**Kick-off memo: folding garden table for two**

Customers with a balcony or a small terrace ask us for a table that two people can eat at and that goes behind a door or into a shed afterwards. We will make a square folding garden table, 3,000 a year.

**Use**
- Top between 600 and 800 mm square. Height 730 mm, within 20 mm, to suit our dining chairs.
- Folded: at most 140 mm thick and 1,100 mm long, in one piece, staying shut when carried.
- One person folds and opens it without tools. There is one release, which needs no more than 20 N from a finger and locks again by itself. The table must not fold when it is lifted by its top.
- Mass at most 11 kg.

**Loads**
- 750 N down at the centre of the top (EN 581-3, domestic use), with nothing yielding.
- 200 N down, 100 mm inside any edge, without tipping.
- 150 N level push at any edge of the top, with the feet against stops and 50 kg on the top.

**Surroundings**
- Outdoors all year, in rain, sun and frost. No coating that the owner must renew. Rain must drain off the top.
- Any gaps in the top under 8 mm, so that no finger gets in.
- On a flat floor all feet are within 2 mm of it.

**Who makes it**
We are a middle-sized garden furniture works. We have metal and wood shops: tube bending, welding, powder coating, sawing, planing, moulding, CNC routing, turning, drilling and gluing. Regular suppliers do castings, plastic mouldings, pressed and laser-cut sheet, springs, woven seats and standard hardware.

Please come back with a layout, the pieces and how each is made, and a verdict on every target above.

**Design reasoning**

## What the targets ask for

Two targets pull against each other. The table may weigh 11 kg, yet 200 N near an edge must not tip it, and only its own weight holds it down. The third hard one is 140 mm folded, for a table 730 mm high.

## Which way to fold

| Choice | Option | Result |
|---|---|---|
| Layout | Tilting top on a column | At 11 kg (108 N) the feet must reach 200 × 250 / 308 = 162 mm each way. Fixed feet are then 325 mm deep when folded, against 140. |
| | Two hinged leg pairs | Folds thin, but each pair needs its own locked stay: two releases, where one is asked for. |
| | **Two crossed leg frames** | One head hinged to the top, the other caught under it. One release. |
| Holding the X open | Hooks that carry the thrust | About 284 N a side on moving pieces, and a release at each side. |
| | **Bar in notches** | Wood bears the thrust; a small catch only keeps the top down. |
| Material | Coated steel | Rusts where the coat is chipped, so the owner has to renew it. |
| | Aluminium | Needs no coat, but with this stance a table under 9 kg tips at 200 N, 50 mm inside a side, so a light frame needs ballast. |
| | **Teak, left bare** | Lasts outdoors without a coat, and its weight is useful. |

## Stance

The legs lean 34° and cross 344 mm above the floor. That puts the feet's outer edges 250 mm from the middle, right under a load 100 mm inside the front or back edge.

Sideways the stance is narrower, because one frame passes inside the other and I want foot room beside the legs. The tipping line lies 208 mm from the middle, halfway along a side. The worst point is 100 mm inside a corner on the inner feet's side, 57 mm outside that line: 106 N × 208 / 57 = about 387 N.

People also lean nearer the rim. 50 mm inside the middle of a side the table bears 106 × 208 / 92 = about 240 N; with the leg frames and rails 20 mm further in on each side, it would tip there at about 180 N. As they stand, 124 mm is left beside each leg for a foot.

## Thrust in the X

Each leg carries about 205 N at its head and 214 N at its foot, own weight included. On a smooth floor the heads spread with (205 × 229 + 214 × 232) / 340 = 284 N a side. The two rails under the top are the tie.

- **Catch bar.** Its 19.8 mm ends cross 33 mm of open space between inner leg and rail. The force on each is √(205² + 284²) = 350 N, about 40 mm from the leg: 350 × 40 / 762 = 18 MPa, the highest stress in the wood as long as the notches take the thrust.
- **Legs, 40 × 28.** 214 N × 232 mm = 50 N·m at the crossing. The inner leg, with its bolt well, sees about 8 MPa.
- **Rails, 28 × 45.** 375 N at the middle of a 458 mm span gives 43 N·m, about 6 MPa at the middle screw hole.
- **Centre member, 60 × 25.** 750 × 484 / 4 = 91 N·m between the rails, 16 MPa.

## Pivots that leave wood free

At the heads, an M6 connector bolt and cap nut are done up hard on a brass sleeve. The joint can't be overtightened onto the wood, and a 2 mm washer lies in the 2.5 mm gap.

At the crossings, free pivots would let the legs run away while the user holds up the top. An M8 bolt therefore presses the legs onto a fibre washer through three disc springs, at 1,450 N. I estimate 17 N·m of friction for the pair against 14 N·m from the legs; this is to be tested. The bolt sits in a well under a teak plug.

## One finger, one catch

The catch is a 4 mm pawl in a stop block under the top. Its head is an arc about its own pivot, so a pull from the bar can't open it. The spring gives about 19.5 N when open, 28 mm from the pivot. A finger pulls 50 mm from it: 19.5 × 28 / 50 = 11 N.

To fold, the user lays the table on its top, pulls the catch's tail and raises the bar past the block. The bar swings over to the outer feet, and the legs are pressed down between the rails. There, two rubber buffers grip them with 1 mm of squeeze each.

The stretchers are centred on the legs, which leaves 13 mm of wood beside each tenon. The price is that the inner legs stop on the low outer stretcher: (20 + 14) mm at 240 mm from the crossing leaves 8.1° between the frames.

## A top that may swell

Three cross members are tenoned into two side members. Between them lie two rows of 13 slats, 40 mm wide, with (560 − 520) / 14 = 2.9 mm gaps for rain. The slats are glued in the centre member only and have 1 mm to slide at the end members.

They are 15 mm thick, because 22 mm would take the table to 12 kg. With 200 N on its middle, a single slat bears 200 × 244 / 4 = 12 N·m, about 8 MPa.

## Pieces and processes at 3,000 a year

| Pieces | Material | Process | What it asks of the shape |
|---|---|---|---|
| Side, end and centre members | teak | sawn, routed; end and centre members also drilled | mortises with the cutter's round ends, tenons to match |
| Slats, stretchers | teak | sawn from moulded stock, tenons routed; stretchers also drilled | one section per family |
| Rails | teak | routed, drilled | notch and hinge hole in one clamping |
| Legs | teak | routed, drilled | both pivots in one clamping |
| Catch bar | teak | sawn from dowel, ends turned | 25 mm stock size |
| Pegs; plugs | teak | sawn from dowel; routed from thin board | long grain on the plug's face |
| Stop block | teak | routed, drilled | wall, slot and pin hole in one clamping |
| Catch, badge | stainless 304 | laser cut, tumbled | flat outline |
| Catch spring | stainless wire | coiled | closed ends |
| Head sleeves | brass | sawn from tube, tumbled | plain ring |

Bought: stainless wood screws, washers, nails, catch pin and crossing bolts; disc springs of stainless spring steel; brass head bolts, cap nuts and inserts; fibre washers; EPDM buffers. Nothing is zinc plated, because teak attacks zinc. Teak is oily, so joints are wiped with solvent and glued with epoxy.

## Order of assembly

1. Glue and peg the outer frame; drive in its inserts.
2. Glue and peg the inner frame with the catch bar through its heads.
3. Set the inner frame in the outer one. Fit washers, disc springs and crossing bolts; press in the plugs.
4. Put the slats into the centre member, add end members, then side members. Screw on rails and stop block; fit buffers and badge.
5. Bolt the top to the outer frame.
6. Fit spring, catch and pin. Glue only the pin's trailing end, so the slot stays clean.

## Check against the brief

| Target | Verdict |
|---|---|
| Top 600 to 800 mm; height 730 ± 20 | Met: 700 × 700; 730 |
| Folded, 140 mm thick | Met: 25 for the top + 98 down to the inner feet = 123 mm |
| Folded, 1,100 mm long | Met: about 960 mm; the legs stand out past the top |
| Stays shut when carried | To be tested: grip of the buffers |
| 11 kg | Not shown yet: 10.8 kg by calculation (0.0163 m³ × 650 kg/m³, plus fittings), too close for an assumed density |
| 750 N at the centre | Met by calculation: 18 MPa in the wood, or 31 if the stop block takes all the thrust; wet, clear teak breaks at about 80 |
| 200 N, 100 mm inside any edge | Met: 387 N at the worst corner |
| 150 N level push | To be tested; about 8 MPa in the stretcher tenons |
| One release, 20 N, no tools | Met by calculation: 11 N |
| Locks by itself | To be tested |
| Doesn't fold when lifted | To be tested: the bar can't pull the catch open, but a lifting hand might hook its tail |
| No coat to renew; rain drains | Met: bare teak, stainless steel and brass; 2.9 mm gaps let the rain through |
| Gaps under 8 mm | Met from above: 2.9 mm between slats. Open from below: 10 mm above the rails and the stop block |
| Feet within 2 mm | To be tested |

**Trade-offs, and what must be tried before release**
- *Mass.* Teak 1.5% denser than the 650 kg/m³ reckoned here would already bring it to 11 kg, so the teak must be bought to a density limit or the sections thinned, and the finished table must be weighed.
- *Edges.* Nearer the rim it is less steady: about 136 N on the very tip of a corner over the inner feet tips it. Leg frames still further out would help, but they would take the foot room. Which of the two matters more is a question for you, not yet answered.
- *Slats.* At 15 mm they leave 10 mm open above the rails and the stop block, where 22 mm would leave 3. Nothing moves there and it doesn't go through the top, but a finger can get in from below. A 3 mm strip on the rails and the block under the slats would leave 7 mm and add about 50 g; it isn't in the model yet.
- *Thickness.* Offset stretchers would fold flatter.
- *Catch.* At the tip of its tail about 5.5 N opens it, but only as a pull away from the top: a knock from below presses it shut. A hand that lifts the top there might still hook a finger behind the tail, which must be tried before release.
- *Notches.* They are 4.2 mm wider than the bar, which shows as slack if the thrust reverses when the table is dragged.
- *Stop block.* It hangs 82 mm under one end of the top, where a knee can find it; if you expect people to sit at that end, it must become shallower. Its wall and the notches touch the bar together on nominal sizes, so tolerances decide which takes the first thrust. On the block alone, the bar would see 568 × 334 / 4 / 1,534 = 31 MPa. The wall should be relieved where the bar comes to rest, to leave the thrust to the notches.

design.py (build123d, millimetres) builds the pieces and their assembly, and ends with product, the parts list, where each made piece names the folder of its shop programs. Its other words: bodies: what moves as one, the first standing still; joins: how the copies of a body hold; joints: a tree, each at 0 in the pose drawn; after: joints that move first; holds_by: the pair that keeps a setting, or hand, or load; lifted: off the floor for this move; stops: copies that meet at the end of a range; springs: their two ends; order: each copy with the way it comes from, and how far; show: about six seconds of the product at work; bends: pressed aside as the other moves; carries: the load of its use; yearly: how many are made in a year; spec: the ratings, loads, sizes and flows of such a product; tolerances: datums, sizes and fits that matter, by piece.

FILE: design.py
"""Square folding garden table in teak: a slatted top on two crossed leg frames.

The top hinges on the outer frame. Notches in its rails sit on a teak bar through the inner frame's head and take
the legs' thrust; a small catch keeps the top down. The crossings are friction joints, which slip at about 17 N m
together: with the top raised by its edge, the legs (14 N m on a smooth floor) stay as they are set.

To fold: lay the table on its top, pull the catch's tail and raise the bar past the stop block. Push the bar over to
the outer feet, and press the legs down between the rails, where two rubber buffers hold them.
To open: raise the legs, swing the bar back over the stop block's ramp, and spread the legs until it meets the block's
wall. The wall leads it into the notches and the catch snaps in.
"""
from math import cos, radians, sin, tan

from build123d import *


LEFT, RIGHT = SIDES = (-1, 1)
OUTER, INNER = FRAMES = (-1, 1)  # the way along y that each leg frame's head leans

# Top
TOP, TOP_T, HEIGHT = 700, 25, 730
SIDE_W, END_W, CENTRE_W = 70, 75, 60
TOP_CORNER_R, TOP_EDGE_R = 5, 4
SLATS, SLAT_W, SLAT_EDGE_R = 13, 40, 1  # in each of two rows
SLAT_T = 15  # 22 would take the table over 11 kg
SLAT_FLOAT = 1  # glued in the centre member only, they slide in the end members as these swell
UNDERSIDE = HEIGHT - TOP_T
OPENING = TOP - 2 * SIDE_W
END_Y = (TOP - END_W) / 2
SLAT_L = (TOP - CENTRE_W) / 2 - END_W - SLAT_FLOAT
SLAT_PITCH = (OPENING + SLAT_W) / (SLATS + 1)
SLAT_X = [(n - SLATS // 2) * SLAT_PITCH for n in range(SLATS)]

# Joints: round-edged tenons (width, thickness, length) that fill their routed mortises
TOP_TENON, LEG_TENON, SLAT_TENON = (50, 10, 30), (34, 14, 22), (28, 8, 8)
FIT, GLUE_ROOM, LEAD_IN = 0.2, 0.5, 1

# Leg frames; places along a leg count from the crossing
LEG_W, LEG_T, EDGE_R, FOOT_R = 40, 28, 2, 3  # the stretchers are of the same stock
LEAN, CROSS_Z, ARM = 34, 344, 410
STRETCHERS, INNER_SPAN = (-260, 318), 334  # a wide stance, with room for a foot beside the legs
GAP = 2.5  # between moving wood faces
PEG_HOLE, PEG_D, PEG_INSET = 6, 5.9, 8
SPAN = {INNER: INNER_SPAN, OUTER: INNER_SPAN + 2 * (LEG_T + GAP)}
HEAD_Y, HEAD_Z = ARM * sin(radians(LEAN)), CROSS_Z + ARM * cos(radians(LEAN))

# Rails
RAIL_L, RAIL_H, RAIL_T, RAIL_CORNER_R = 600, 45, 28, 5
SCREW_D, SCREW_L, SCREW_HEAD = 4, 50, 8
SCREW_HOLE, SINK_D, SINK_DEPTH, PILOT_D, PILOT_DEPTH = 4.5, 9, 15, 2.8, 21
SCREW_Y, SCREW_OFFSET = 290, 10  # the middle screw is off centre, so a reversed rail misses its pilot
BUFFER_D, BUFFER_L, BUFFER_DEPTH, BUFFER_AT = 12, 12, 8.5, (170, -30)  # a folded leg squeezes it by 1 or more
BUFFER_HOLE = 11.5  # grips the rubber
BADGE_L, BADGE_H, BADGE_T, BADGE_R = 50, 20, 1, 1
NAIL_PITCH, NAIL_HEAD = 44, 3.5
NAIL_D, NAIL_L, NAIL_HEAD_T, NAIL_HOLE, NAIL_PILOT = 1.6, 12, 1, 1.8, 1.3
RAIL_X = SPAN[OUTER] / 2 + LEG_T + GAP + RAIL_T / 2
PIVOT_DROP = UNDERSIDE - HEAD_Z
SCREWS = {side: (-SCREW_Y, side * SCREW_OFFSET, SCREW_Y) for side in SIDES}

# Hinge: an M6 connector bolt and its cap nut are done up hard on a sleeve, which leaves the wood free
CAP_D, CAP_T, CAP_EDGE_R, KEY = 13, 2, 1, 4  # for an ISO 2936 hexagon key
BOLT_D, BOLT_L, BOLT_THREAD, KEY_DEPTH = 6, 50, 18, 3
BARREL_D, BARREL_L, BARREL_THREAD, BARREL_HOLE, BARREL_DEPTH = 8.8, 17, 14, 9, 18
PIVOT_D, PIVOT_HOLE, SLEEVE_WALL = 8, 8.2, 0.8
WASHER_BORE, WASHER_D, WASHER_T = 8.4, 24, 2  # ISO 7093
SLEEVE_L = RAIL_T + GAP + LEG_T - BARREL_L

# Crossing: under a dry plug, an M8 bolt in an insert draws the legs onto a friction washer through disc springs
CROSS_BOLT_L, CROSS_CAP_D, CROSS_KEY, FRICTION_D = 40, 17, 5, 36
INSERT_D, INSERT_L, INSERT_SUNK, INSERT_HOLE, INSERT_DEPTH = 13, 20, 1, 11, 22
DISCS, DISC_BORE, DISC_D, DISC_T, DISC_FREE, DISC_H = 3, 8.2, 18, 1, 1.5, 1.1  # DIN 2093, pressed to 1450 N
WELL_D, WELL_DEPTH, PLUG_D, PLUG_T = 25, 13, 25.1, 5
DISC_X = INNER_SPAN / 2 + WELL_DEPTH - WASHER_T

# Catch bar, and the notches in the rails whose walls keep the legs from spreading or closing
BAR_D, BAR_HOLE, BAR_CHAMFER, BAR_PLAY = 25, 20, 2, 1
NOTCH_W, NOTCH_DEPTH, NOTCH_MOUTH, FLARE_DROP = 24, 17, 30, 26  # only the near wall flares
BAR_END_D = BAR_HOLE - FIT
BAR_L = 2 * (RAIL_X - RAIL_T / 2 + NOTCH_DEPTH - BAR_PLAY)
NOTCH_Y = HEAD_Y + BAR_END_D / 2  # the far wall

# Stop block and catch; y counts from the bar, heights down from the top's underside
STOP_T, STOP_H, STOP_L, STOP_R, ROOT_R = 28, 82, 116, 3, 8
RAMP, HORN_H, FOOT_H, TOE_H = 40, 60, 15, 6  # the catch's tail bridges the finger gap in the ramp
STOP_SCREWS, STOP_SCREW_L = (68, 92), 35
CATCH_Y, CATCH_DROP, CATCH_T, CATCH_HOLE, SLOT_PLAY = 21, 70, 4, 5.3, 1
CATCH_R, NOSE_ANGLE, BOSS, TAIL_W, CORNER_R, TRAVEL = 40, 33, 8, 14, 1.5, 22
PIN_D, PIN_CHAMFER, PIN_HOLE = 5, 0.5, 5.1  # ISO 2338, glued at its trailing end so that the slot stays clean
SPRING_D, SPRING_WIRE, SPRING_COILS, SPRING_FREE, SPRING_L = 8, 0.8, 9, 32, 25  # the tail opens with 11 N
SPRING_DROP, SPRING_HOLE = 42, SINK_D
SLOT_W, SLOT_Y = CATCH_T + SLOT_PLAY, CATCH_Y + CATCH_R * sin(radians(TRAVEL))
SPRING_SEATS = [(0, HEAD_Y + CATCH_Y + y, UNDERSIDE - SPRING_DROP) for y in (0, SPRING_L)]
CATCH_PIVOT = (0, HEAD_Y + CATCH_Y, UNDERSIDE - CATCH_DROP)

# Screw pilots; both end members are drilled alike
END_PILOTS = [(side * RAIL_X, SCREW_Y - END_Y) for side in SIDES] + [(0, HEAD_Y + y - END_Y) for y in STOP_SCREWS]
CENTRE_PILOTS = [(side * RAIL_X, side * SCREW_OFFSET) for side in SIDES]

# Folding, in degrees
REST_ANGLE = 8.1  # left between the frames when the inner legs meet the low outer stretcher
FLAT = 2 * LEAN + REST_ANGLE - 180
TOP_DOWN, TOP_UP = -53.7, 48.3  # the top meets the folded inner legs, or their feet
LIFT = 30  # the inner toes swing clear of the top's near member up to a lift of 40
CLOSED = 40.2  # at LIFT the legs also close the other way, until the bar meets the rails


def tenons(span, width, thickness, length):
    """The two tenons of a piece that lies along x, with lead-ins."""
    with BuildPart() as body:
        with BuildSketch(Plane.YZ):
            SlotOverall(width, thickness)
        extrude(amount=span / 2 + length, both=True)
        chamfer(body.edges().filter_by(Plane.YZ), LEAD_IN)
    return body.part


def mortises(face, places, width, thickness, length):
    """What the router takes out of this face, at these places along its x."""
    with BuildPart() as waste:
        with BuildSketch(face), Locations([(x, 0) for x in places]):
            SlotOverall(width + FIT, thickness + FIT)
        extrude(amount=-length - GLUE_ROOM)
    return waste.part


def make_side_member():
    with BuildPart() as member:
        with BuildSketch() as plan:
            Rectangle(TOP, SIDE_W, align=(Align.CENTER, Align.MIN))
            fillet(plan.vertices().group_by(Axis.Y)[-1], TOP_CORNER_R)
        extrude(amount=TOP_T / 2, both=True)
        fillet(member.edges().filter_by(Plane.XY) - member.edges().group_by(Axis.Y)[0], TOP_EDGE_R)
        add(mortises(Plane.XZ, (-END_Y, 0, END_Y), *TOP_TENON), mode=Mode.SUBTRACT)
    return member.part


def cross_member(width, mortised, pilots):
    """A member between the sides: a tenon at each end, a mortise for each slat, pilots for the screws."""
    with BuildPart() as member:
        Box(OPENING, width, TOP_T)
        add(tenons(OPENING, *TOP_TENON))
        for edge in mortised:
            face = Plane((0, edge * width / 2, (TOP_T - SLAT_T) / 2), x_dir=(1, 0, 0), z_dir=(0, edge, 0))
            add(mortises(face, SLAT_X, *SLAT_TENON), mode=Mode.SUBTRACT)
        with Locations([Location((x, y, -TOP_T / 2), (180, 0, 0)) for x, y in pilots]):
            Hole(PILOT_D / 2, PILOT_DEPTH)
    return member.part


def make_centre_member():
    return cross_member(CENTRE_W, (-1, 1), CENTRE_PILOTS)


def make_end_member():
    with BuildPart() as member:
        add(cross_member(END_W, (-1,), END_PILOTS))
        fillet(member.edges().filter_by(Axis.X).group_by(Axis.Y)[-1], TOP_EDGE_R)
    return member.part


def make_slat():
    with BuildPart() as slat:
        with BuildSketch(Plane.YZ):
            RectangleRounded(SLAT_W, SLAT_T, SLAT_EDGE_R)
        extrude(amount=SLAT_L / 2, both=True)
        add(tenons(SLAT_L, *SLAT_TENON))
    return slat.part


def notch():
    """Seen from the side, from the middle of the rail's upper face. It opens downward."""
    near, roof = NOTCH_Y - NOTCH_W, BAR_END_D / 2 - PIVOT_DROP
    with BuildSketch() as outline:
        Polygon((NOTCH_Y, -RAIL_H), (NOTCH_Y, roof), (near, roof), (near, -FLARE_DROP), (NOTCH_Y - NOTCH_MOUTH, -RAIL_H), align=None)
        fillet(outline.vertices().group_by(Axis.Y)[-1], BAR_END_D / 2)
    return outline.sketch


def rail(side):
    """Origin in the middle of the upper face. Notch and buffer are in the inner face."""
    inner_face = Plane.YZ.offset(-side * RAIL_T / 2)
    with BuildPart() as body:
        with BuildSketch(Plane.YZ) as outline:
            Rectangle(RAIL_L, RAIL_H, align=(Align.CENTER, Align.MAX))
            fillet(outline.vertices().group_by(Axis.Y)[0], RAIL_CORNER_R)
        extrude(amount=RAIL_T / 2, both=True)
        fillet(body.edges().filter_by(Plane.YZ), EDGE_R)
        with BuildSketch(inner_face):
            add(notch())
        extrude(amount=side * NOTCH_DEPTH, mode=Mode.SUBTRACT)
        with BuildSketch(inner_face), Locations(BUFFER_AT):
            Circle(BUFFER_HOLE / 2)
        extrude(amount=side * BUFFER_DEPTH, mode=Mode.SUBTRACT)
        with Locations(Plane.YZ), Locations((-HEAD_Y, -PIVOT_DROP)):
            Hole(PIVOT_HOLE / 2)
        with Locations([Location((0, y, -RAIL_H), (180, 0, 0)) for y in SCREWS[side]]):
            Hole(SINK_D / 2, SINK_DEPTH)
            with Locations((0, 0, -SINK_DEPTH)):
                CounterSinkHole(SCREW_HOLE / 2, SCREW_HEAD / 2, counter_sink_angle=90)
    return body.part


def make_right_rail():
    return rail(RIGHT)


def make_left_rail():
    with BuildPart() as body:
        add(rail(LEFT))
        with Locations(Location((-RAIL_T / 2, 0, -RAIL_H / 2), (0, -90, 0))), GridLocations(0, NAIL_PITCH, 1, 2):
            Hole(NAIL_PILOT / 2, NAIL_L)
    return body.part


def make_badge():
    with BuildPart() as badge:
        with BuildSketch():
            RectangleRounded(BADGE_L, BADGE_H, BADGE_R)
        extrude(amount=BADGE_T)
        with GridLocations(NAIL_PITCH, 0, 2, 1):
            Hole(NAIL_HOLE / 2)
    return badge.part


def foot(frame, side):
    """The two corners where a leg's edges meet the floor."""
    middle, slope = -CROSS_Z / cos(radians(LEAN)), frame * side * tan(radians(LEAN))
    return [(middle + y * slope, y) for y in (LEG_W / 2, -LEG_W / 2)]


def leg(frame, side):
    """Origin at the crossing, on the mortised face; x runs to the head."""
    with BuildPart() as body:
        with BuildSketch() as outline:
            Polygon(*foot(frame, side), (ARM, -LEG_W / 2), (ARM, LEG_W / 2), align=None)
            fillet(outline.vertices().sort_by(Axis.X)[:2], FOOT_R)
            with Locations((ARM, 0)):
                Circle(LEG_W / 2)
        extrude(amount=-LEG_T)
        fillet(body.edges().filter_by(Plane.XY), EDGE_R)
        add(mortises(Plane.XY, STRETCHERS, *LEG_TENON), mode=Mode.SUBTRACT)
        with Locations(Plane.XZ), Locations([(x, -PEG_INSET) for x in STRETCHERS]):
            Hole(PEG_HOLE / 2)
    return body.part


def outer_leg(side):
    with BuildPart() as body:
        add(leg(OUTER, side))
        Hole(INSERT_HOLE / 2, INSERT_DEPTH)
        with Locations((ARM, 0)):
            CounterBoreHole(PIVOT_HOLE / 2, BARREL_HOLE / 2, BARREL_DEPTH)
    return body.part


def inner_leg(side):
    with BuildPart() as body:
        add(leg(INNER, side))
        CounterBoreHole(PIVOT_HOLE / 2, WELL_D / 2, WELL_DEPTH)
        with Locations((ARM, 0)):
            Hole(BAR_HOLE / 2)
    return body.part


def make_left_outer_leg():
    return outer_leg(LEFT)


def make_right_outer_leg():
    return outer_leg(RIGHT)


def make_left_inner_leg():
    return inner_leg(LEFT)


def make_right_inner_leg():
    return inner_leg(RIGHT)


def stretcher(frame):
    with BuildPart() as body:
        with BuildSketch(Plane.YZ):
            RectangleRounded(LEG_W, LEG_T, EDGE_R)
        extrude(amount=SPAN[frame] / 2, both=True)
        add(tenons(SPAN[frame], *LEG_TENON))
        with GridLocations(SPAN[frame] + 2 * PEG_INSET, 0, 2, 1):
            Hole(PEG_HOLE / 2)
    return body.part


def make_outer_stretcher():
    return stretcher(OUTER)


def make_inner_stretcher():
    return stretcher(INNER)


def make_peg():
    with BuildPart() as peg:
        Cylinder(PEG_D / 2, LEG_W)
    return peg.part


def make_plug():
    with BuildPart() as plug:
        with BuildSketch():
            Circle(PLUG_D / 2)
        extrude(amount=PLUG_T)
        chamfer(plug.edges().sort_by(Axis.Z)[-1], LEAD_IN)
    return plug.part


def make_catch_bar():
    """Its shoulders lie between the inner legs, like a stretcher's."""
    with BuildPart() as bar:
        Cylinder(BAR_END_D / 2, BAR_L)
        chamfer(bar.edges().filter_by(GeomType.CIRCLE), BAR_CHAMFER)
        Cylinder(BAR_D / 2, INNER_SPAN)
    return bar.part


def on_ramp(drop, inset=0):
    """The point of the stop block's ramp at this height, or one that lies by inset nearer to the bar."""
    return STOP_L - (drop - TOE_H) / tan(radians(RAMP)) - inset, -drop


def stop_outline():
    """The wall is an arc about the hinge, so a bar that meets it at any height is in line with the notches."""
    root = (on_ramp(HORN_H)[0], -FOOT_H)
    with BuildSketch() as outline:
        Polygon((0, 0), (0, -STOP_H), on_ramp(STOP_H), on_ramp(HORN_H), root, on_ramp(FOOT_H), on_ramp(TOE_H), (STOP_L, 0), align=None)
        with Locations((-2 * HEAD_Y, -PIVOT_DROP)):
            Circle(2 * HEAD_Y + BAR_D / 2, mode=Mode.SUBTRACT)
        fillet(outline.vertices().sort_by(Axis.Y)[:3], STOP_R)
        fillet(outline.vertices().sort_by_distance(root)[0], ROOT_R)
    return outline.sketch


def slot_floor():
    """Along the catch's tail, then up behind its head, which it stops when open."""
    y, z = on_ramp(SPRING_DROP, TAIL_W + SLOT_PLAY)
    return [(y, z), (SLOT_Y, z - (y - SLOT_Y) * tan(radians(RAMP))), (SLOT_Y, 0)]


def make_stop_block():
    with BuildPart() as block:
        with BuildSketch(Plane.YZ):
            add(stop_outline())
        extrude(amount=STOP_T / 2, both=True)
        with BuildSketch(Plane.YZ):
            Polygon(*slot_floor(), (0, 0), (0, -STOP_H), (STOP_L, -STOP_H), align=None)
        extrude(amount=SLOT_W / 2, both=True, mode=Mode.SUBTRACT)
        with Locations(Plane.YZ), Locations((CATCH_Y, -CATCH_DROP)):
            Hole(PIN_HOLE / 2)
        with Locations(Plane.XZ), Locations((0, -SPRING_DROP)):
            Hole(SPRING_HOLE / 2, CATCH_Y + SPRING_L)
        with Locations([Location((0, y, -FOOT_H), (180, 0, 0)) for y in STOP_SCREWS]):
            CounterSinkHole(SCREW_HOLE / 2, SCREW_HEAD / 2, counter_sink_angle=90)
    return block.part


def make_catch():
    """A pawl, with the stop block's origin. The bar pushes its nose aside; its head is an arc about the pivot, so no pull opens it."""
    neck, heel = CATCH_DROP - BOSS, CATCH_DROP + BOSS
    with BuildPart() as catch:
        with BuildSketch() as outline:
            with BuildLine():
                head = CenterArc((CATCH_Y, -CATCH_DROP), CATCH_R, 90, NOSE_ANGLE)
                Polyline(head @ 1, (CATCH_Y - BOSS, -neck), (CATCH_Y - BOSS, -heel), on_ramp(heel), on_ramp(FOOT_H),
                         on_ramp(FOOT_H, TAIL_W), on_ramp(neck, TAIL_W), (CATCH_Y, -neck), head @ 0)
            make_face()
            fillet(outline.vertices(), CORNER_R)
        extrude(amount=CATCH_T)
        with Locations((CATCH_Y, -CATCH_DROP)):
            Hole(CATCH_HOLE / 2)
    return catch.part


def ring(bore, outside, length):
    with BuildPart() as body:
        with BuildSketch():
            Circle(outside / 2)
            Circle(bore / 2, mode=Mode.SUBTRACT)
        extrude(amount=length)
    return body.part


def make_catch_spring():
    return ring(SPRING_D - 2 * SPRING_WIRE, SPRING_D, SPRING_L)


def make_catch_pin():
    with BuildPart() as pin:
        with BuildSketch():
            Circle(PIN_D / 2)
        extrude(amount=STOP_T)
        chamfer(pin.edges().filter_by(GeomType.CIRCLE), PIN_CHAMFER)
    return pin.part


def make_head_sleeve():
    return ring(PIVOT_D - 2 * SLEEVE_WALL, PIVOT_D, SLEEVE_L)


def make_head_washer():
    return ring(WASHER_BORE, WASHER_D, WASHER_T)


def make_seat_washer():
    return make_head_washer()


def make_crossing_washer():
    return ring(WASHER_BORE, FRICTION_D, GAP)


def make_insert():
    return ring(PIVOT_D, INSERT_D, INSERT_L)  # no driving slot


def make_disc_spring():
    with BuildPart() as disc:
        with BuildSketch(Plane.XZ):
            Polygon((DISC_D / 2, 0), (DISC_D / 2, DISC_T), (DISC_BORE / 2, DISC_H), (DISC_BORE / 2, DISC_H - DISC_T), align=None)
        revolve()
    return disc.part


def connector(shank_d, length, cap_d=CAP_D, key=KEY):
    """A flat socket head on z = 0, with its shank below."""
    with BuildPart() as body:
        with BuildSketch():
            Circle(cap_d / 2)
        extrude(amount=CAP_T)
        fillet(body.edges().sort_by(Axis.Z)[-1], CAP_EDGE_R)
        with BuildSketch():
            Circle(shank_d / 2)
        extrude(amount=-length)
        with BuildSketch(Plane.XY.offset(CAP_T)):
            RegularPolygon(key / 2, 6, major_radius=False)
        extrude(amount=-KEY_DEPTH, mode=Mode.SUBTRACT)
    return body.part


def make_head_bolt():
    return connector(BOLT_D, BOLT_L)


def make_crossing_bolt():
    return connector(PIVOT_D, CROSS_BOLT_L, CROSS_CAP_D, CROSS_KEY)


def make_cap_nut():
    with BuildPart() as nut:
        add(connector(BARREL_D, BARREL_L))
        with Locations(-Plane.XY.offset(-BARREL_L)):
            Hole(BOLT_D / 2, BARREL_THREAD)
    return nut.part


def wood_screw(length):
    with BuildPart() as screw:  # no thread and no cross recess
        with BuildSketch(Plane.XZ):
            Polygon((0, 0), (0, -length), (SCREW_D / 2, 1.2 * SCREW_D - length), (SCREW_D / 2, (SCREW_D - SCREW_HEAD) / 2),
                    (SCREW_HEAD / 2, 0), align=None)
        revolve()
    return screw.part


def make_rail_screw():
    return wood_screw(SCREW_L)


def make_block_screw():
    return wood_screw(STOP_SCREW_L)


def make_badge_nail():
    with BuildPart() as nail:
        with BuildSketch(Plane.XZ):
            Ellipse(NAIL_HEAD / 2, NAIL_HEAD_T)
            Rectangle(NAIL_HEAD, NAIL_HEAD, align=Align.MIN, mode=Mode.INTERSECT)
            Polygon((0, 0), (0, -NAIL_L), (NAIL_D / 2, NAIL_D - NAIL_L), (NAIL_D / 2, 0), align=None)
        revolve()
    return nail.part


def make_buffer():
    with BuildPart() as buffer:
        with BuildSketch(Plane.XZ):
            with BuildLine():
                dome = ThreePointArc((BUFFER_D / 2, BUFFER_DEPTH), (0, BUFFER_L), (-BUFFER_D / 2, BUFFER_DEPTH))
                Polyline(dome @ 1, (-BUFFER_D / 2, 0), (BUFFER_D / 2, 0), dome @ 0)
            make_face()
            split(bisect_by=Plane.YZ)
        revolve()
    return buffer.part


def on_frame(frame, x=0, along=0):
    """A place on a leg frame: x across the table, y along the legs from the crossing."""
    return Location((x, 0, CROSS_Z), (90 - frame * LEAN, 0, 0)) * Pos(0, along)


def leg_place(frame, side):
    return on_frame(frame, side * SPAN[frame] / 2) * Plane((0, 0, 0), x_dir=(0, 1, 0), z_dir=(-side, 0, 0)).location

def both_sides(x, y=0, z=CROSS_Z, facing=1):
    """The same place on both sides of the table, with z pointing outward (or inward, -1)."""
    return [Location((side * x, y, z), (0, side * facing * 90, 0)) for side in SIDES]


if __name__ == "__main__":
    side_member, end_member, slat, peg, screw = make_side_member(), make_end_member(), make_slat(), make_peg(), make_rail_screw()
    halves = [Location((0, 0, HEIGHT - TOP_T / 2), (0, 0, turn)) for turn in (180, 0)]
    slat_places = [Location((x, row * (CENTRE_W + SLAT_L) / 2, HEIGHT - SLAT_T / 2), (0, 0, 90)) for row in (-1, 1) for x in SLAT_X]
    peg_places = [on_frame(frame, side * (SPAN[frame] / 2 + PEG_INSET), along)
                  for frame in FRAMES for side in SIDES for along in STRETCHERS]

    screw_places = [Location((side * RAIL_X, y, UNDERSIDE - RAIL_H + SINK_DEPTH), (180, 0, 0)) for side in SIDES for y in SCREWS[side]]
    disc_places = [place * Pos(Z=(n + n % 2) * DISC_H) * Rot(X=180 * n) for place in both_sides(DISC_X, facing=-1) for n in range(DISCS)]
    buffer_places = both_sides(RAIL_X - RAIL_T / 2 + BUFFER_DEPTH, BUFFER_AT[0], UNDERSIDE + BUFFER_AT[1], -1)
    badge_place = Location((-RAIL_X - RAIL_T / 2, 0, UNDERSIDE - RAIL_H / 2), (0, -90, 90))
    assembly = Compound(children=[
        *[half * Location((OPENING / 2, 0, 0), (0, 0, -90)) * side_member for half in halves],  # Side member
        *[half * Location((0, END_Y, 0)) * end_member for half in halves],  # End member
        Location((0, 0, HEIGHT - TOP_T / 2)) * make_centre_member(),  # Centre member-1
        *[place * slat for place in slat_places],  # Slat
        Location((-RAIL_X, 0, UNDERSIDE)) * make_left_rail(),  # Left rail-1
        Location((RAIL_X, 0, UNDERSIDE)) * make_right_rail(),  # Right rail-1
        *[place * screw for place in screw_places],  # Rail screw
        *[place * make_buffer() for place in buffer_places],  # Buffer
        badge_place * make_badge(),  # Badge-1
        *[badge_place * Pos(side * NAIL_PITCH / 2, 0, BADGE_T) * make_badge_nail() for side in SIDES],  # Badge nail
        leg_place(OUTER, LEFT) * make_left_outer_leg(),  # Left outer leg-1
        leg_place(OUTER, RIGHT) * make_right_outer_leg(),  # Right outer leg-1
        leg_place(INNER, LEFT) * make_left_inner_leg(),  # Left inner leg-1
        leg_place(INNER, RIGHT) * make_right_inner_leg(),  # Right inner leg-1
        *[on_frame(OUTER, 0, along) * make_outer_stretcher() for along in STRETCHERS],  # Outer stretcher
        *[on_frame(INNER, 0, along) * make_inner_stretcher() for along in STRETCHERS],  # Inner stretcher
        *[place * peg for place in peg_places],  # Peg
        *[place * make_head_bolt() for place in both_sides(RAIL_X + RAIL_T / 2, -HEAD_Y, HEAD_Z)],  # Head bolt
        *[place * make_cap_nut() for place in both_sides(SPAN[OUTER] / 2, -HEAD_Y, HEAD_Z, -1)],  # Cap nut
        *[place * make_head_sleeve() for place in both_sides(SPAN[OUTER] / 2 + BARREL_L, -HEAD_Y, HEAD_Z)],  # Head sleeve
        *[place * make_head_washer() for place in both_sides(SPAN[OUTER] / 2 + LEG_T, -HEAD_Y, HEAD_Z)],  # Head washer
        *[place * make_insert() for place in both_sides(SPAN[OUTER] / 2 + INSERT_SUNK)],  # Insert
        *[place * make_crossing_washer() for place in both_sides(INNER_SPAN / 2 + LEG_T)],  # Crossing washer
        *[place * make_seat_washer() for place in both_sides(DISC_X)],  # Seat washer
        *[place * make_disc_spring() for place in disc_places],  # Disc spring
        *[place * make_crossing_bolt() for place in both_sides(DISC_X - DISCS * DISC_H, facing=-1)],  # Crossing bolt
        *[place * make_plug() for place in both_sides(INNER_SPAN / 2)],  # Plug
        on_frame(INNER, 0, ARM) * Rot(Y=90) * make_catch_bar(),  # Catch bar-1
        Location((0, HEAD_Y, UNDERSIDE)) * make_stop_block(),  # Stop block-1
        *[Location((0, HEAD_Y + y, UNDERSIDE - FOOT_H), (180, 0, 0)) * make_block_screw() for y in STOP_SCREWS],  # Block screw
        Location((-CATCH_T / 2, HEAD_Y, UNDERSIDE), (0, 90, 90)) * make_catch(),  # Catch-1
        Location(CATCH_PIVOT, (0, 90, 0)) * Pos(Z=-STOP_T / 2) * make_catch_pin(),  # Catch pin-1
        Location(SPRING_SEATS[0], (-90, 0, 0)) * make_catch_spring(),  # Catch spring-1
    ])

TEAK = {"material": "teak", "finish": "#d0a080 teak"}  # pale, sanded and left bare
STAINLESS = {"material": "stainless steel 304", "finish": "stainless steel"}
SPRING_STEEL = {"material": "stainless spring steel 301", "finish": "stainless steel"}
BRASS = {"material": "brass C260", "finish": "brass"}
LEGS = {OUTER: ["Left outer leg-1", "Right outer leg-1"], INNER: ["Left inner leg-1", "Right inner leg-1"]}
RAILS = ["Left rail-1", "Right rail-1"]
UPPER_EDGE = {frame: [0, -frame * cos(radians(LEAN)), sin(radians(LEAN))] for frame in FRAMES}  # the way that it faces


def copies(name, last=2, first=1):
    return [f"{name}-{n}" for n in range(first, last + 1)]


def made(material, *names):
    return {name: {"folder": name.lower().replace(" ", "_"), **material} for name in names}


def thread(male, d, pitch, start, end):
    return {"male": male, "d": d, "pitch": pitch, "from": [0, 0, start], "to": [0, 0, end]}


def put(names, way, travel):
    return {"put": names, "from": way, "travel": travel}


def from_both_sides(name, travel, facing=1, each=1):
    return [put([copy], [SIDES[n // each] * facing, 0, 0], travel) for n, copy in enumerate(copies(name, 2 * each))]


def drilled(*at):
    return {"at": at, "size": [0, 0.2], "position": 0.3}


def placed(within, *at):
    return {"at": at, "place": within}


def drawing(datums, *features):
    return {"general": "ISO 2768-mK", "datums": datums, "features": features}


def leg_drawing(*features):
    """The two pivots set the top's level; the thickness sets the frames' width."""
    return drawing([[ARM / 2, 0, 0], [ARM / 2, LEG_W / 2, -LEG_T / 2]],
                   drilled(0, 0, -INSERT_L), drilled(ARM, 0, EDGE_R - LEG_T), placed(0.2, ARM / 2, 0, -LEG_T), *features)


def rail_drawing(side):
    notch_x = side * (NOTCH_DEPTH - RAIL_T) / 2
    return drawing([[0, -HEAD_Y, 0], [-side * RAIL_T / 2, 0, -RAIL_H / 2], [0, RAIL_L / 2, -RAIL_H / 2]],
                   drilled(0, -HEAD_Y, -PIVOT_DROP), placed(0.2, notch_x, NOTCH_Y, -FLARE_DROP))


def tenon_drawing(span, width, thickness, tenon):
    shoulder = (tenon[1] + thickness) / 4
    return drawing([[span / 4, 0, -thickness / 2], [span / 4, -width / 2, -shoulder], [-span / 2, 0, shoulder]],
                   placed(0.2, span / 2, 0, shoulder), *[placed(0.1, span / 2 + EDGE_R, 0, way * tenon[1] / 2) for way in (-1, 1)])


product = {
    "name": "Folding garden table",
    "yearly": 3000,
    "pieces": {
        **made(TEAK, "Side member", "End member", "Centre member", "Slat", "Left rail", "Right rail", "Left outer leg", "Right outer leg",
               "Left inner leg", "Right inner leg", "Outer stretcher", "Inner stretcher", "Peg", "Plug", "Catch bar", "Stop block"),
        **made(STAINLESS, "Catch", "Catch spring", "Badge"),
        **made(BRASS, "Head sleeve"),
        "Rail screw": {"bought": f"WOOD {SCREW_D}x{SCREW_L}", **STAINLESS},
        "Block screw": {"bought": f"WOOD {SCREW_D}x{STOP_SCREW_L}", **STAINLESS},
        **{name: {"bought": f"large washer ISO 7093 M{PIVOT_D}", **STAINLESS} for name in ("Head washer", "Seat washer")},
        "Badge nail": {"bought": f"round head nail {NAIL_D}x{NAIL_L}", **STAINLESS},
        "Catch pin": {"bought": f"ISO2338 {PIN_D}x{STOP_T}", **STAINLESS},
        "Disc spring": {"bought": f"disc spring DIN 2093 {DISC_D}x{DISC_BORE}x{DISC_T}, free height {DISC_FREE}", **SPRING_STEEL},
        "Crossing washer": {"bought": f"fibre friction washer {WASHER_BORE}x{FRICTION_D}x{GAP}",
                            "material": "phenolic laminate", "finish": "brown plastic"},
        "Buffer": {"bought": f"push-in rubber buffer {BUFFER_D}x{BUFFER_L}, 70 Shore A", "material": "rubber EPDM", "finish": "black rubber"},
        "Head bolt": {"bought": f"furniture connector bolt M{BOLT_D}x{BOLT_L}", **BRASS,
                      "threads": [thread(True, BOLT_D, 1, BOLT_THREAD - BOLT_L, -BOLT_L)]},
        "Cap nut": {"bought": f"furniture connector cap nut M{BOLT_D}x{BARREL_L}", **BRASS,
                    "threads": [thread(False, BOLT_D, 1, BARREL_THREAD - BARREL_L, -BARREL_L)]},
        "Crossing bolt": {"bought": f"furniture connector bolt M{PIVOT_D}x{CROSS_BOLT_L}, thread lock", **STAINLESS,
                          "threads": [thread(True, PIVOT_D, 1.25, BOLT_THREAD - CROSS_BOLT_L, -CROSS_BOLT_L)]},
        "Insert": {"bought": f"screw-in insert nut for hardwood M{PIVOT_D}x{INSERT_L}", **BRASS,  # driven in with epoxy
                   "threads": [thread(True, INSERT_D, -3, 0, INSERT_L), thread(False, PIVOT_D, 1.25, 0, INSERT_L)]},
    },
    "bodies": {  # sleeves and washers can turn in both of the pieces that they join
        "outer frame": [*LEGS[OUTER], *copies("Outer stretcher"), *copies("Peg", 4), *copies("Head bolt"), *copies("Cap nut"),
                        *copies("Head sleeve"), *copies("Head washer"), *copies("Insert"), *copies("Crossing bolt"),
                        *copies("Crossing washer"), *copies("Disc spring", 2 * DISCS)],
        "inner frame": [*LEGS[INNER], *copies("Inner stretcher"), *copies("Peg", 8, 5), "Catch bar-1", *copies("Seat washer"), *copies("Plug")],
        "top": [*copies("Side member"), *copies("End member"), "Centre member-1", *copies("Slat", 2 * SLATS), *RAILS,
                *copies("Rail screw", 6), *copies("Buffer"), "Badge-1", *copies("Badge nail"),
                "Stop block-1", *copies("Block screw"), "Catch pin-1", "Catch spring-1"],
        "catch": ["Catch-1"],
    },
    "joins": [  # the glue is epoxy
        *[[cross, side, "glue"] for cross in ["Centre member-1", *copies("End member")] for side in copies("Side member")],
        *[[slat, "Centre member-1", "glue"] for slat in copies("Slat", 2 * SLATS)],
        *[[copy, name, "glue"] for copy in copies("Outer stretcher") for name in LEGS[OUTER]],
        *[[copy, name, "glue"] for copy in [*copies("Inner stretcher"), "Catch bar-1"] for name in LEGS[INNER]],
        *[[peg, (LEGS[OUTER] + LEGS[INNER])[n // 2], "glue"] for n, peg in enumerate(copies("Peg", 8))],
        *[[*pair, "press"] for pair in zip(copies("Plug") + copies("Buffer"), LEGS[INNER] + RAILS)],
        *[[nail, "Left rail-1", "press"] for nail in copies("Badge nail")],
        ["Catch pin-1", "Stop block-1", "glue"],
    ],
    "joints": [  # the table is off its feet while it folds
        # Each hinge's upper end depends on the other: over open legs the top turns to 124, and they then close to 60
        {"name": "tilt", "type": "hinge", "on": "outer frame", "moves": "top", "at": [0, -HEAD_Y, HEAD_Z], "axis": [1, 0, 0],
         "range": [TOP_DOWN, TOP_UP], "after": {"release": TRAVEL, "fold": FLAT}, "holds_by": ["Catch-1", "Catch bar-1"], "lifted": True},
        # Up to a tilt of 7 the stop block halts the spreading legs at 0
        {"name": "fold", "type": "hinge", "on": "outer frame", "moves": "inner frame", "at": [0, 0, CROSS_Z], "axis": [1, 0, 0],
         "range": [FLAT, CLOSED], "after": {"release": TRAVEL, "tilt": LIFT}, "holds_by": ["Crossing washer-1", "Left inner leg-1"], "lifted": True},
        {"name": "release", "type": "hinge", "on": "top", "moves": "catch", "at": CATCH_PIVOT, "axis": [-1, 0, 0], "range": [0, TRAVEL]},
    ],
    "stops": [
        {"joint": "release", "at": 0, "between": ["Catch-1", "Stop block-1"]},
        {"joint": "release", "at": TRAVEL, "between": ["Catch-1", "Stop block-1"]},
        {"joint": "fold", "at": FLAT, "between": ["Left inner leg-1", "Outer stretcher-1"]},
        {"joint": "fold", "at": CLOSED, "between": ["Catch bar-1", "Right rail-1"]},
        {"joint": "tilt", "at": TOP_DOWN, "between": ["End member-2", "Left inner leg-1"]},
        {"joint": "tilt", "at": TOP_UP, "between": ["End member-1", "Left inner leg-1"]},
    ],
    "bends": [[*pair] for pair in zip(copies("Buffer"), LEGS[OUTER])],
    "springs": [{"copy": "Catch spring-1", "from": ["catch", SPRING_SEATS[0]], "to": ["top", SPRING_SEATS[1]]}],
    "order": [  # the two frames and the top are each finished apart, then bolted together
        {"put": ["Left outer leg-1"]},
        put(copies("Outer stretcher"), [1, 0, 0], 40),
        put(["Right outer leg-1"], [1, 0, 0], 40),
        put(copies("Peg", 4), UPPER_EDGE[OUTER], 50),
        *from_both_sides("Insert", 30, -1),
        {"group": "inner", "steps": [
            {"put": ["Left inner leg-1"]},
            put([*copies("Inner stretcher"), "Catch bar-1"], [1, 0, 0], 90),
            put(["Right inner leg-1"], [1, 0, 0], 90),
            put(copies("Peg", 8, 5), UPPER_EDGE[INNER], 50)]},
        put(["@inner"], [0, sin(radians(LEAN)), cos(radians(LEAN))], 600),
        put(copies("Crossing washer"), [0, -1, 0], 80),
        *from_both_sides("Seat washer", 30, -1),
        *from_both_sides("Disc spring", 30, -1, DISCS),
        *from_both_sides("Crossing bolt", 60, -1),
        *from_both_sides("Plug", 20, -1),
        {"group": "panel", "steps": [
            {"put": ["Centre member-1"]},
            put(copies("Slat", SLATS), [0, -1, 0], 30),
            put(copies("Slat", 2 * SLATS, SLATS + 1), [0, 1, 0], 30),
            put(["End member-1"], [0, -1, 0], 30),
            put(["End member-2"], [0, 1, 0], 30),
            *from_both_sides("Side member", 50),
            put([*RAILS, "Stop block-1"], [0, 0, -1], 30),
            put(copies("Rail screw", 6) + copies("Block screw"), [0, 0, -1], 110),
            *from_both_sides("Buffer", 20, -1),
            put(["Badge-1"], [-1, 0, 0], 20),
            put(copies("Badge nail"), [-1, 0, 0], 20)]},
        put(["@panel"], [0, 0.06, 1], 120),
        put(copies("Head washer"), [0, -1, -1], 60),
        *from_both_sides("Head sleeve", 60),
        *from_both_sides("Head bolt", 70),
        *from_both_sides("Cap nut", 30, -1),
        put(["Catch spring-1"], [0, -1, 0], 60),
        put(["Catch-1"], [0, 0, -1], 80),
        put(["Catch pin-1"], [1, 0, 0], 40),
    ],
    "show": [
        {"move": {"release": TRAVEL}, "seconds": 0.4},
        {"move": {"tilt": LIFT / 2}, "seconds": 0.5},
        {"move": {"release": 0, "fold": FLAT}, "seconds": 1.3},
        {"move": {"tilt": TOP_DOWN}, "seconds": 1},
        {"move": {"tilt": LIFT / 2}, "seconds": 1},
        {"move": {"release": TRAVEL, "fold": 0}, "seconds": 1.3},
        {"move": {"tilt": 0}, "seconds": 0.5},
        {"move": {"release": 0}, "seconds": 0.3},
    ],
    "tolerances": {
        **{f"{hand} outer leg": leg_drawing() for hand in ("Left", "Right")},
        **{f"{hand} inner leg": leg_drawing({"at": [0, 0, -PLUG_T], "size": [-0.15, 0]}) for hand in ("Left", "Right")},
        "Outer stretcher": tenon_drawing(SPAN[OUTER], LEG_W, LEG_T, LEG_TENON),
        "Inner stretcher": tenon_drawing(SPAN[INNER], LEG_W, LEG_T, LEG_TENON),
        "End member": tenon_drawing(OPENING, END_W, TOP_T, TOP_TENON),
        "Centre member": tenon_drawing(OPENING, CENTRE_W, TOP_T, TOP_TENON),
        "Slat": tenon_drawing(SLAT_L, SLAT_W, SLAT_T, SLAT_TENON),
        "Right rail": rail_drawing(RIGHT),
        "Left rail": rail_drawing(LEFT),
        "Catch bar": drawing([[0, BAR_D / 2, 0], [0, (BAR_D + BAR_HOLE) / 4, -INNER_SPAN / 2]],
                             placed(0.2, 0, (BAR_D + BAR_HOLE) / 4, INNER_SPAN / 2),
                             *[{"at": [0, BAR_END_D / 2, side * (INNER_SPAN + LEG_T) / 2], "size": [-0.1, 0.1]} for side in SIDES]),
        "Stop block": drawing([[0, STOP_L / 2, 0], [STOP_T / 2, STOP_L / 2, -TOE_H], [0, STOP_L, -TOE_H / 2]],
                              *[drilled(side * STOP_T / 4, CATCH_Y, -CATCH_DROP) for side in SIDES],
                              *[drilled(0, y, -FOOT_H / 2) for y in STOP_SCREWS]),
        "Plug": drawing([[0, 0, 0]], {"at": [PLUG_D / 2, 0, PLUG_T / 2], "size": [0, 0.15]}),
        "Head sleeve": drawing([[(PIVOT_D - SLEEVE_WALL) / 2, 0, 0]], placed(0.2, (PIVOT_D - SLEEVE_WALL) / 2, 0, SLEEVE_L)),
    },
    "carries": [{"on": ["Centre member-1"], "newtons": 750}],  # EN 581-3, domestic use
    "spec": {
        "size": [TOP, TOP, HEIGHT], "grams": 11000, "use": "outdoor",
        "work": [{"drive": "release", "by": "finger", "out": "release", "travel": TRAVEL}],
        "loads": [{"on": "Centre member-1", "newtons": 750, "way": [0, 0, -1], "at": [0, 0, HEIGHT]},
                  {"on": "Side member-2", "newtons": 200, "way": [0, 0, -1], "at": [TOP / 2 - 50, 0, HEIGHT]},  # without tipping
                  # The level loads are tried with the feet against stops and 50 kg on the top
                  {"on": "End member-1", "newtons": 150, "way": [0, 1, 0], "at": [0, -TOP / 2, HEIGHT - TOP_T / 2]},
                  {"on": "Side member-1", "newtons": 150, "way": [1, 0, 0], "at": [-TOP / 2, 0, HEIGHT - TOP_T / 2]}],
    },
}
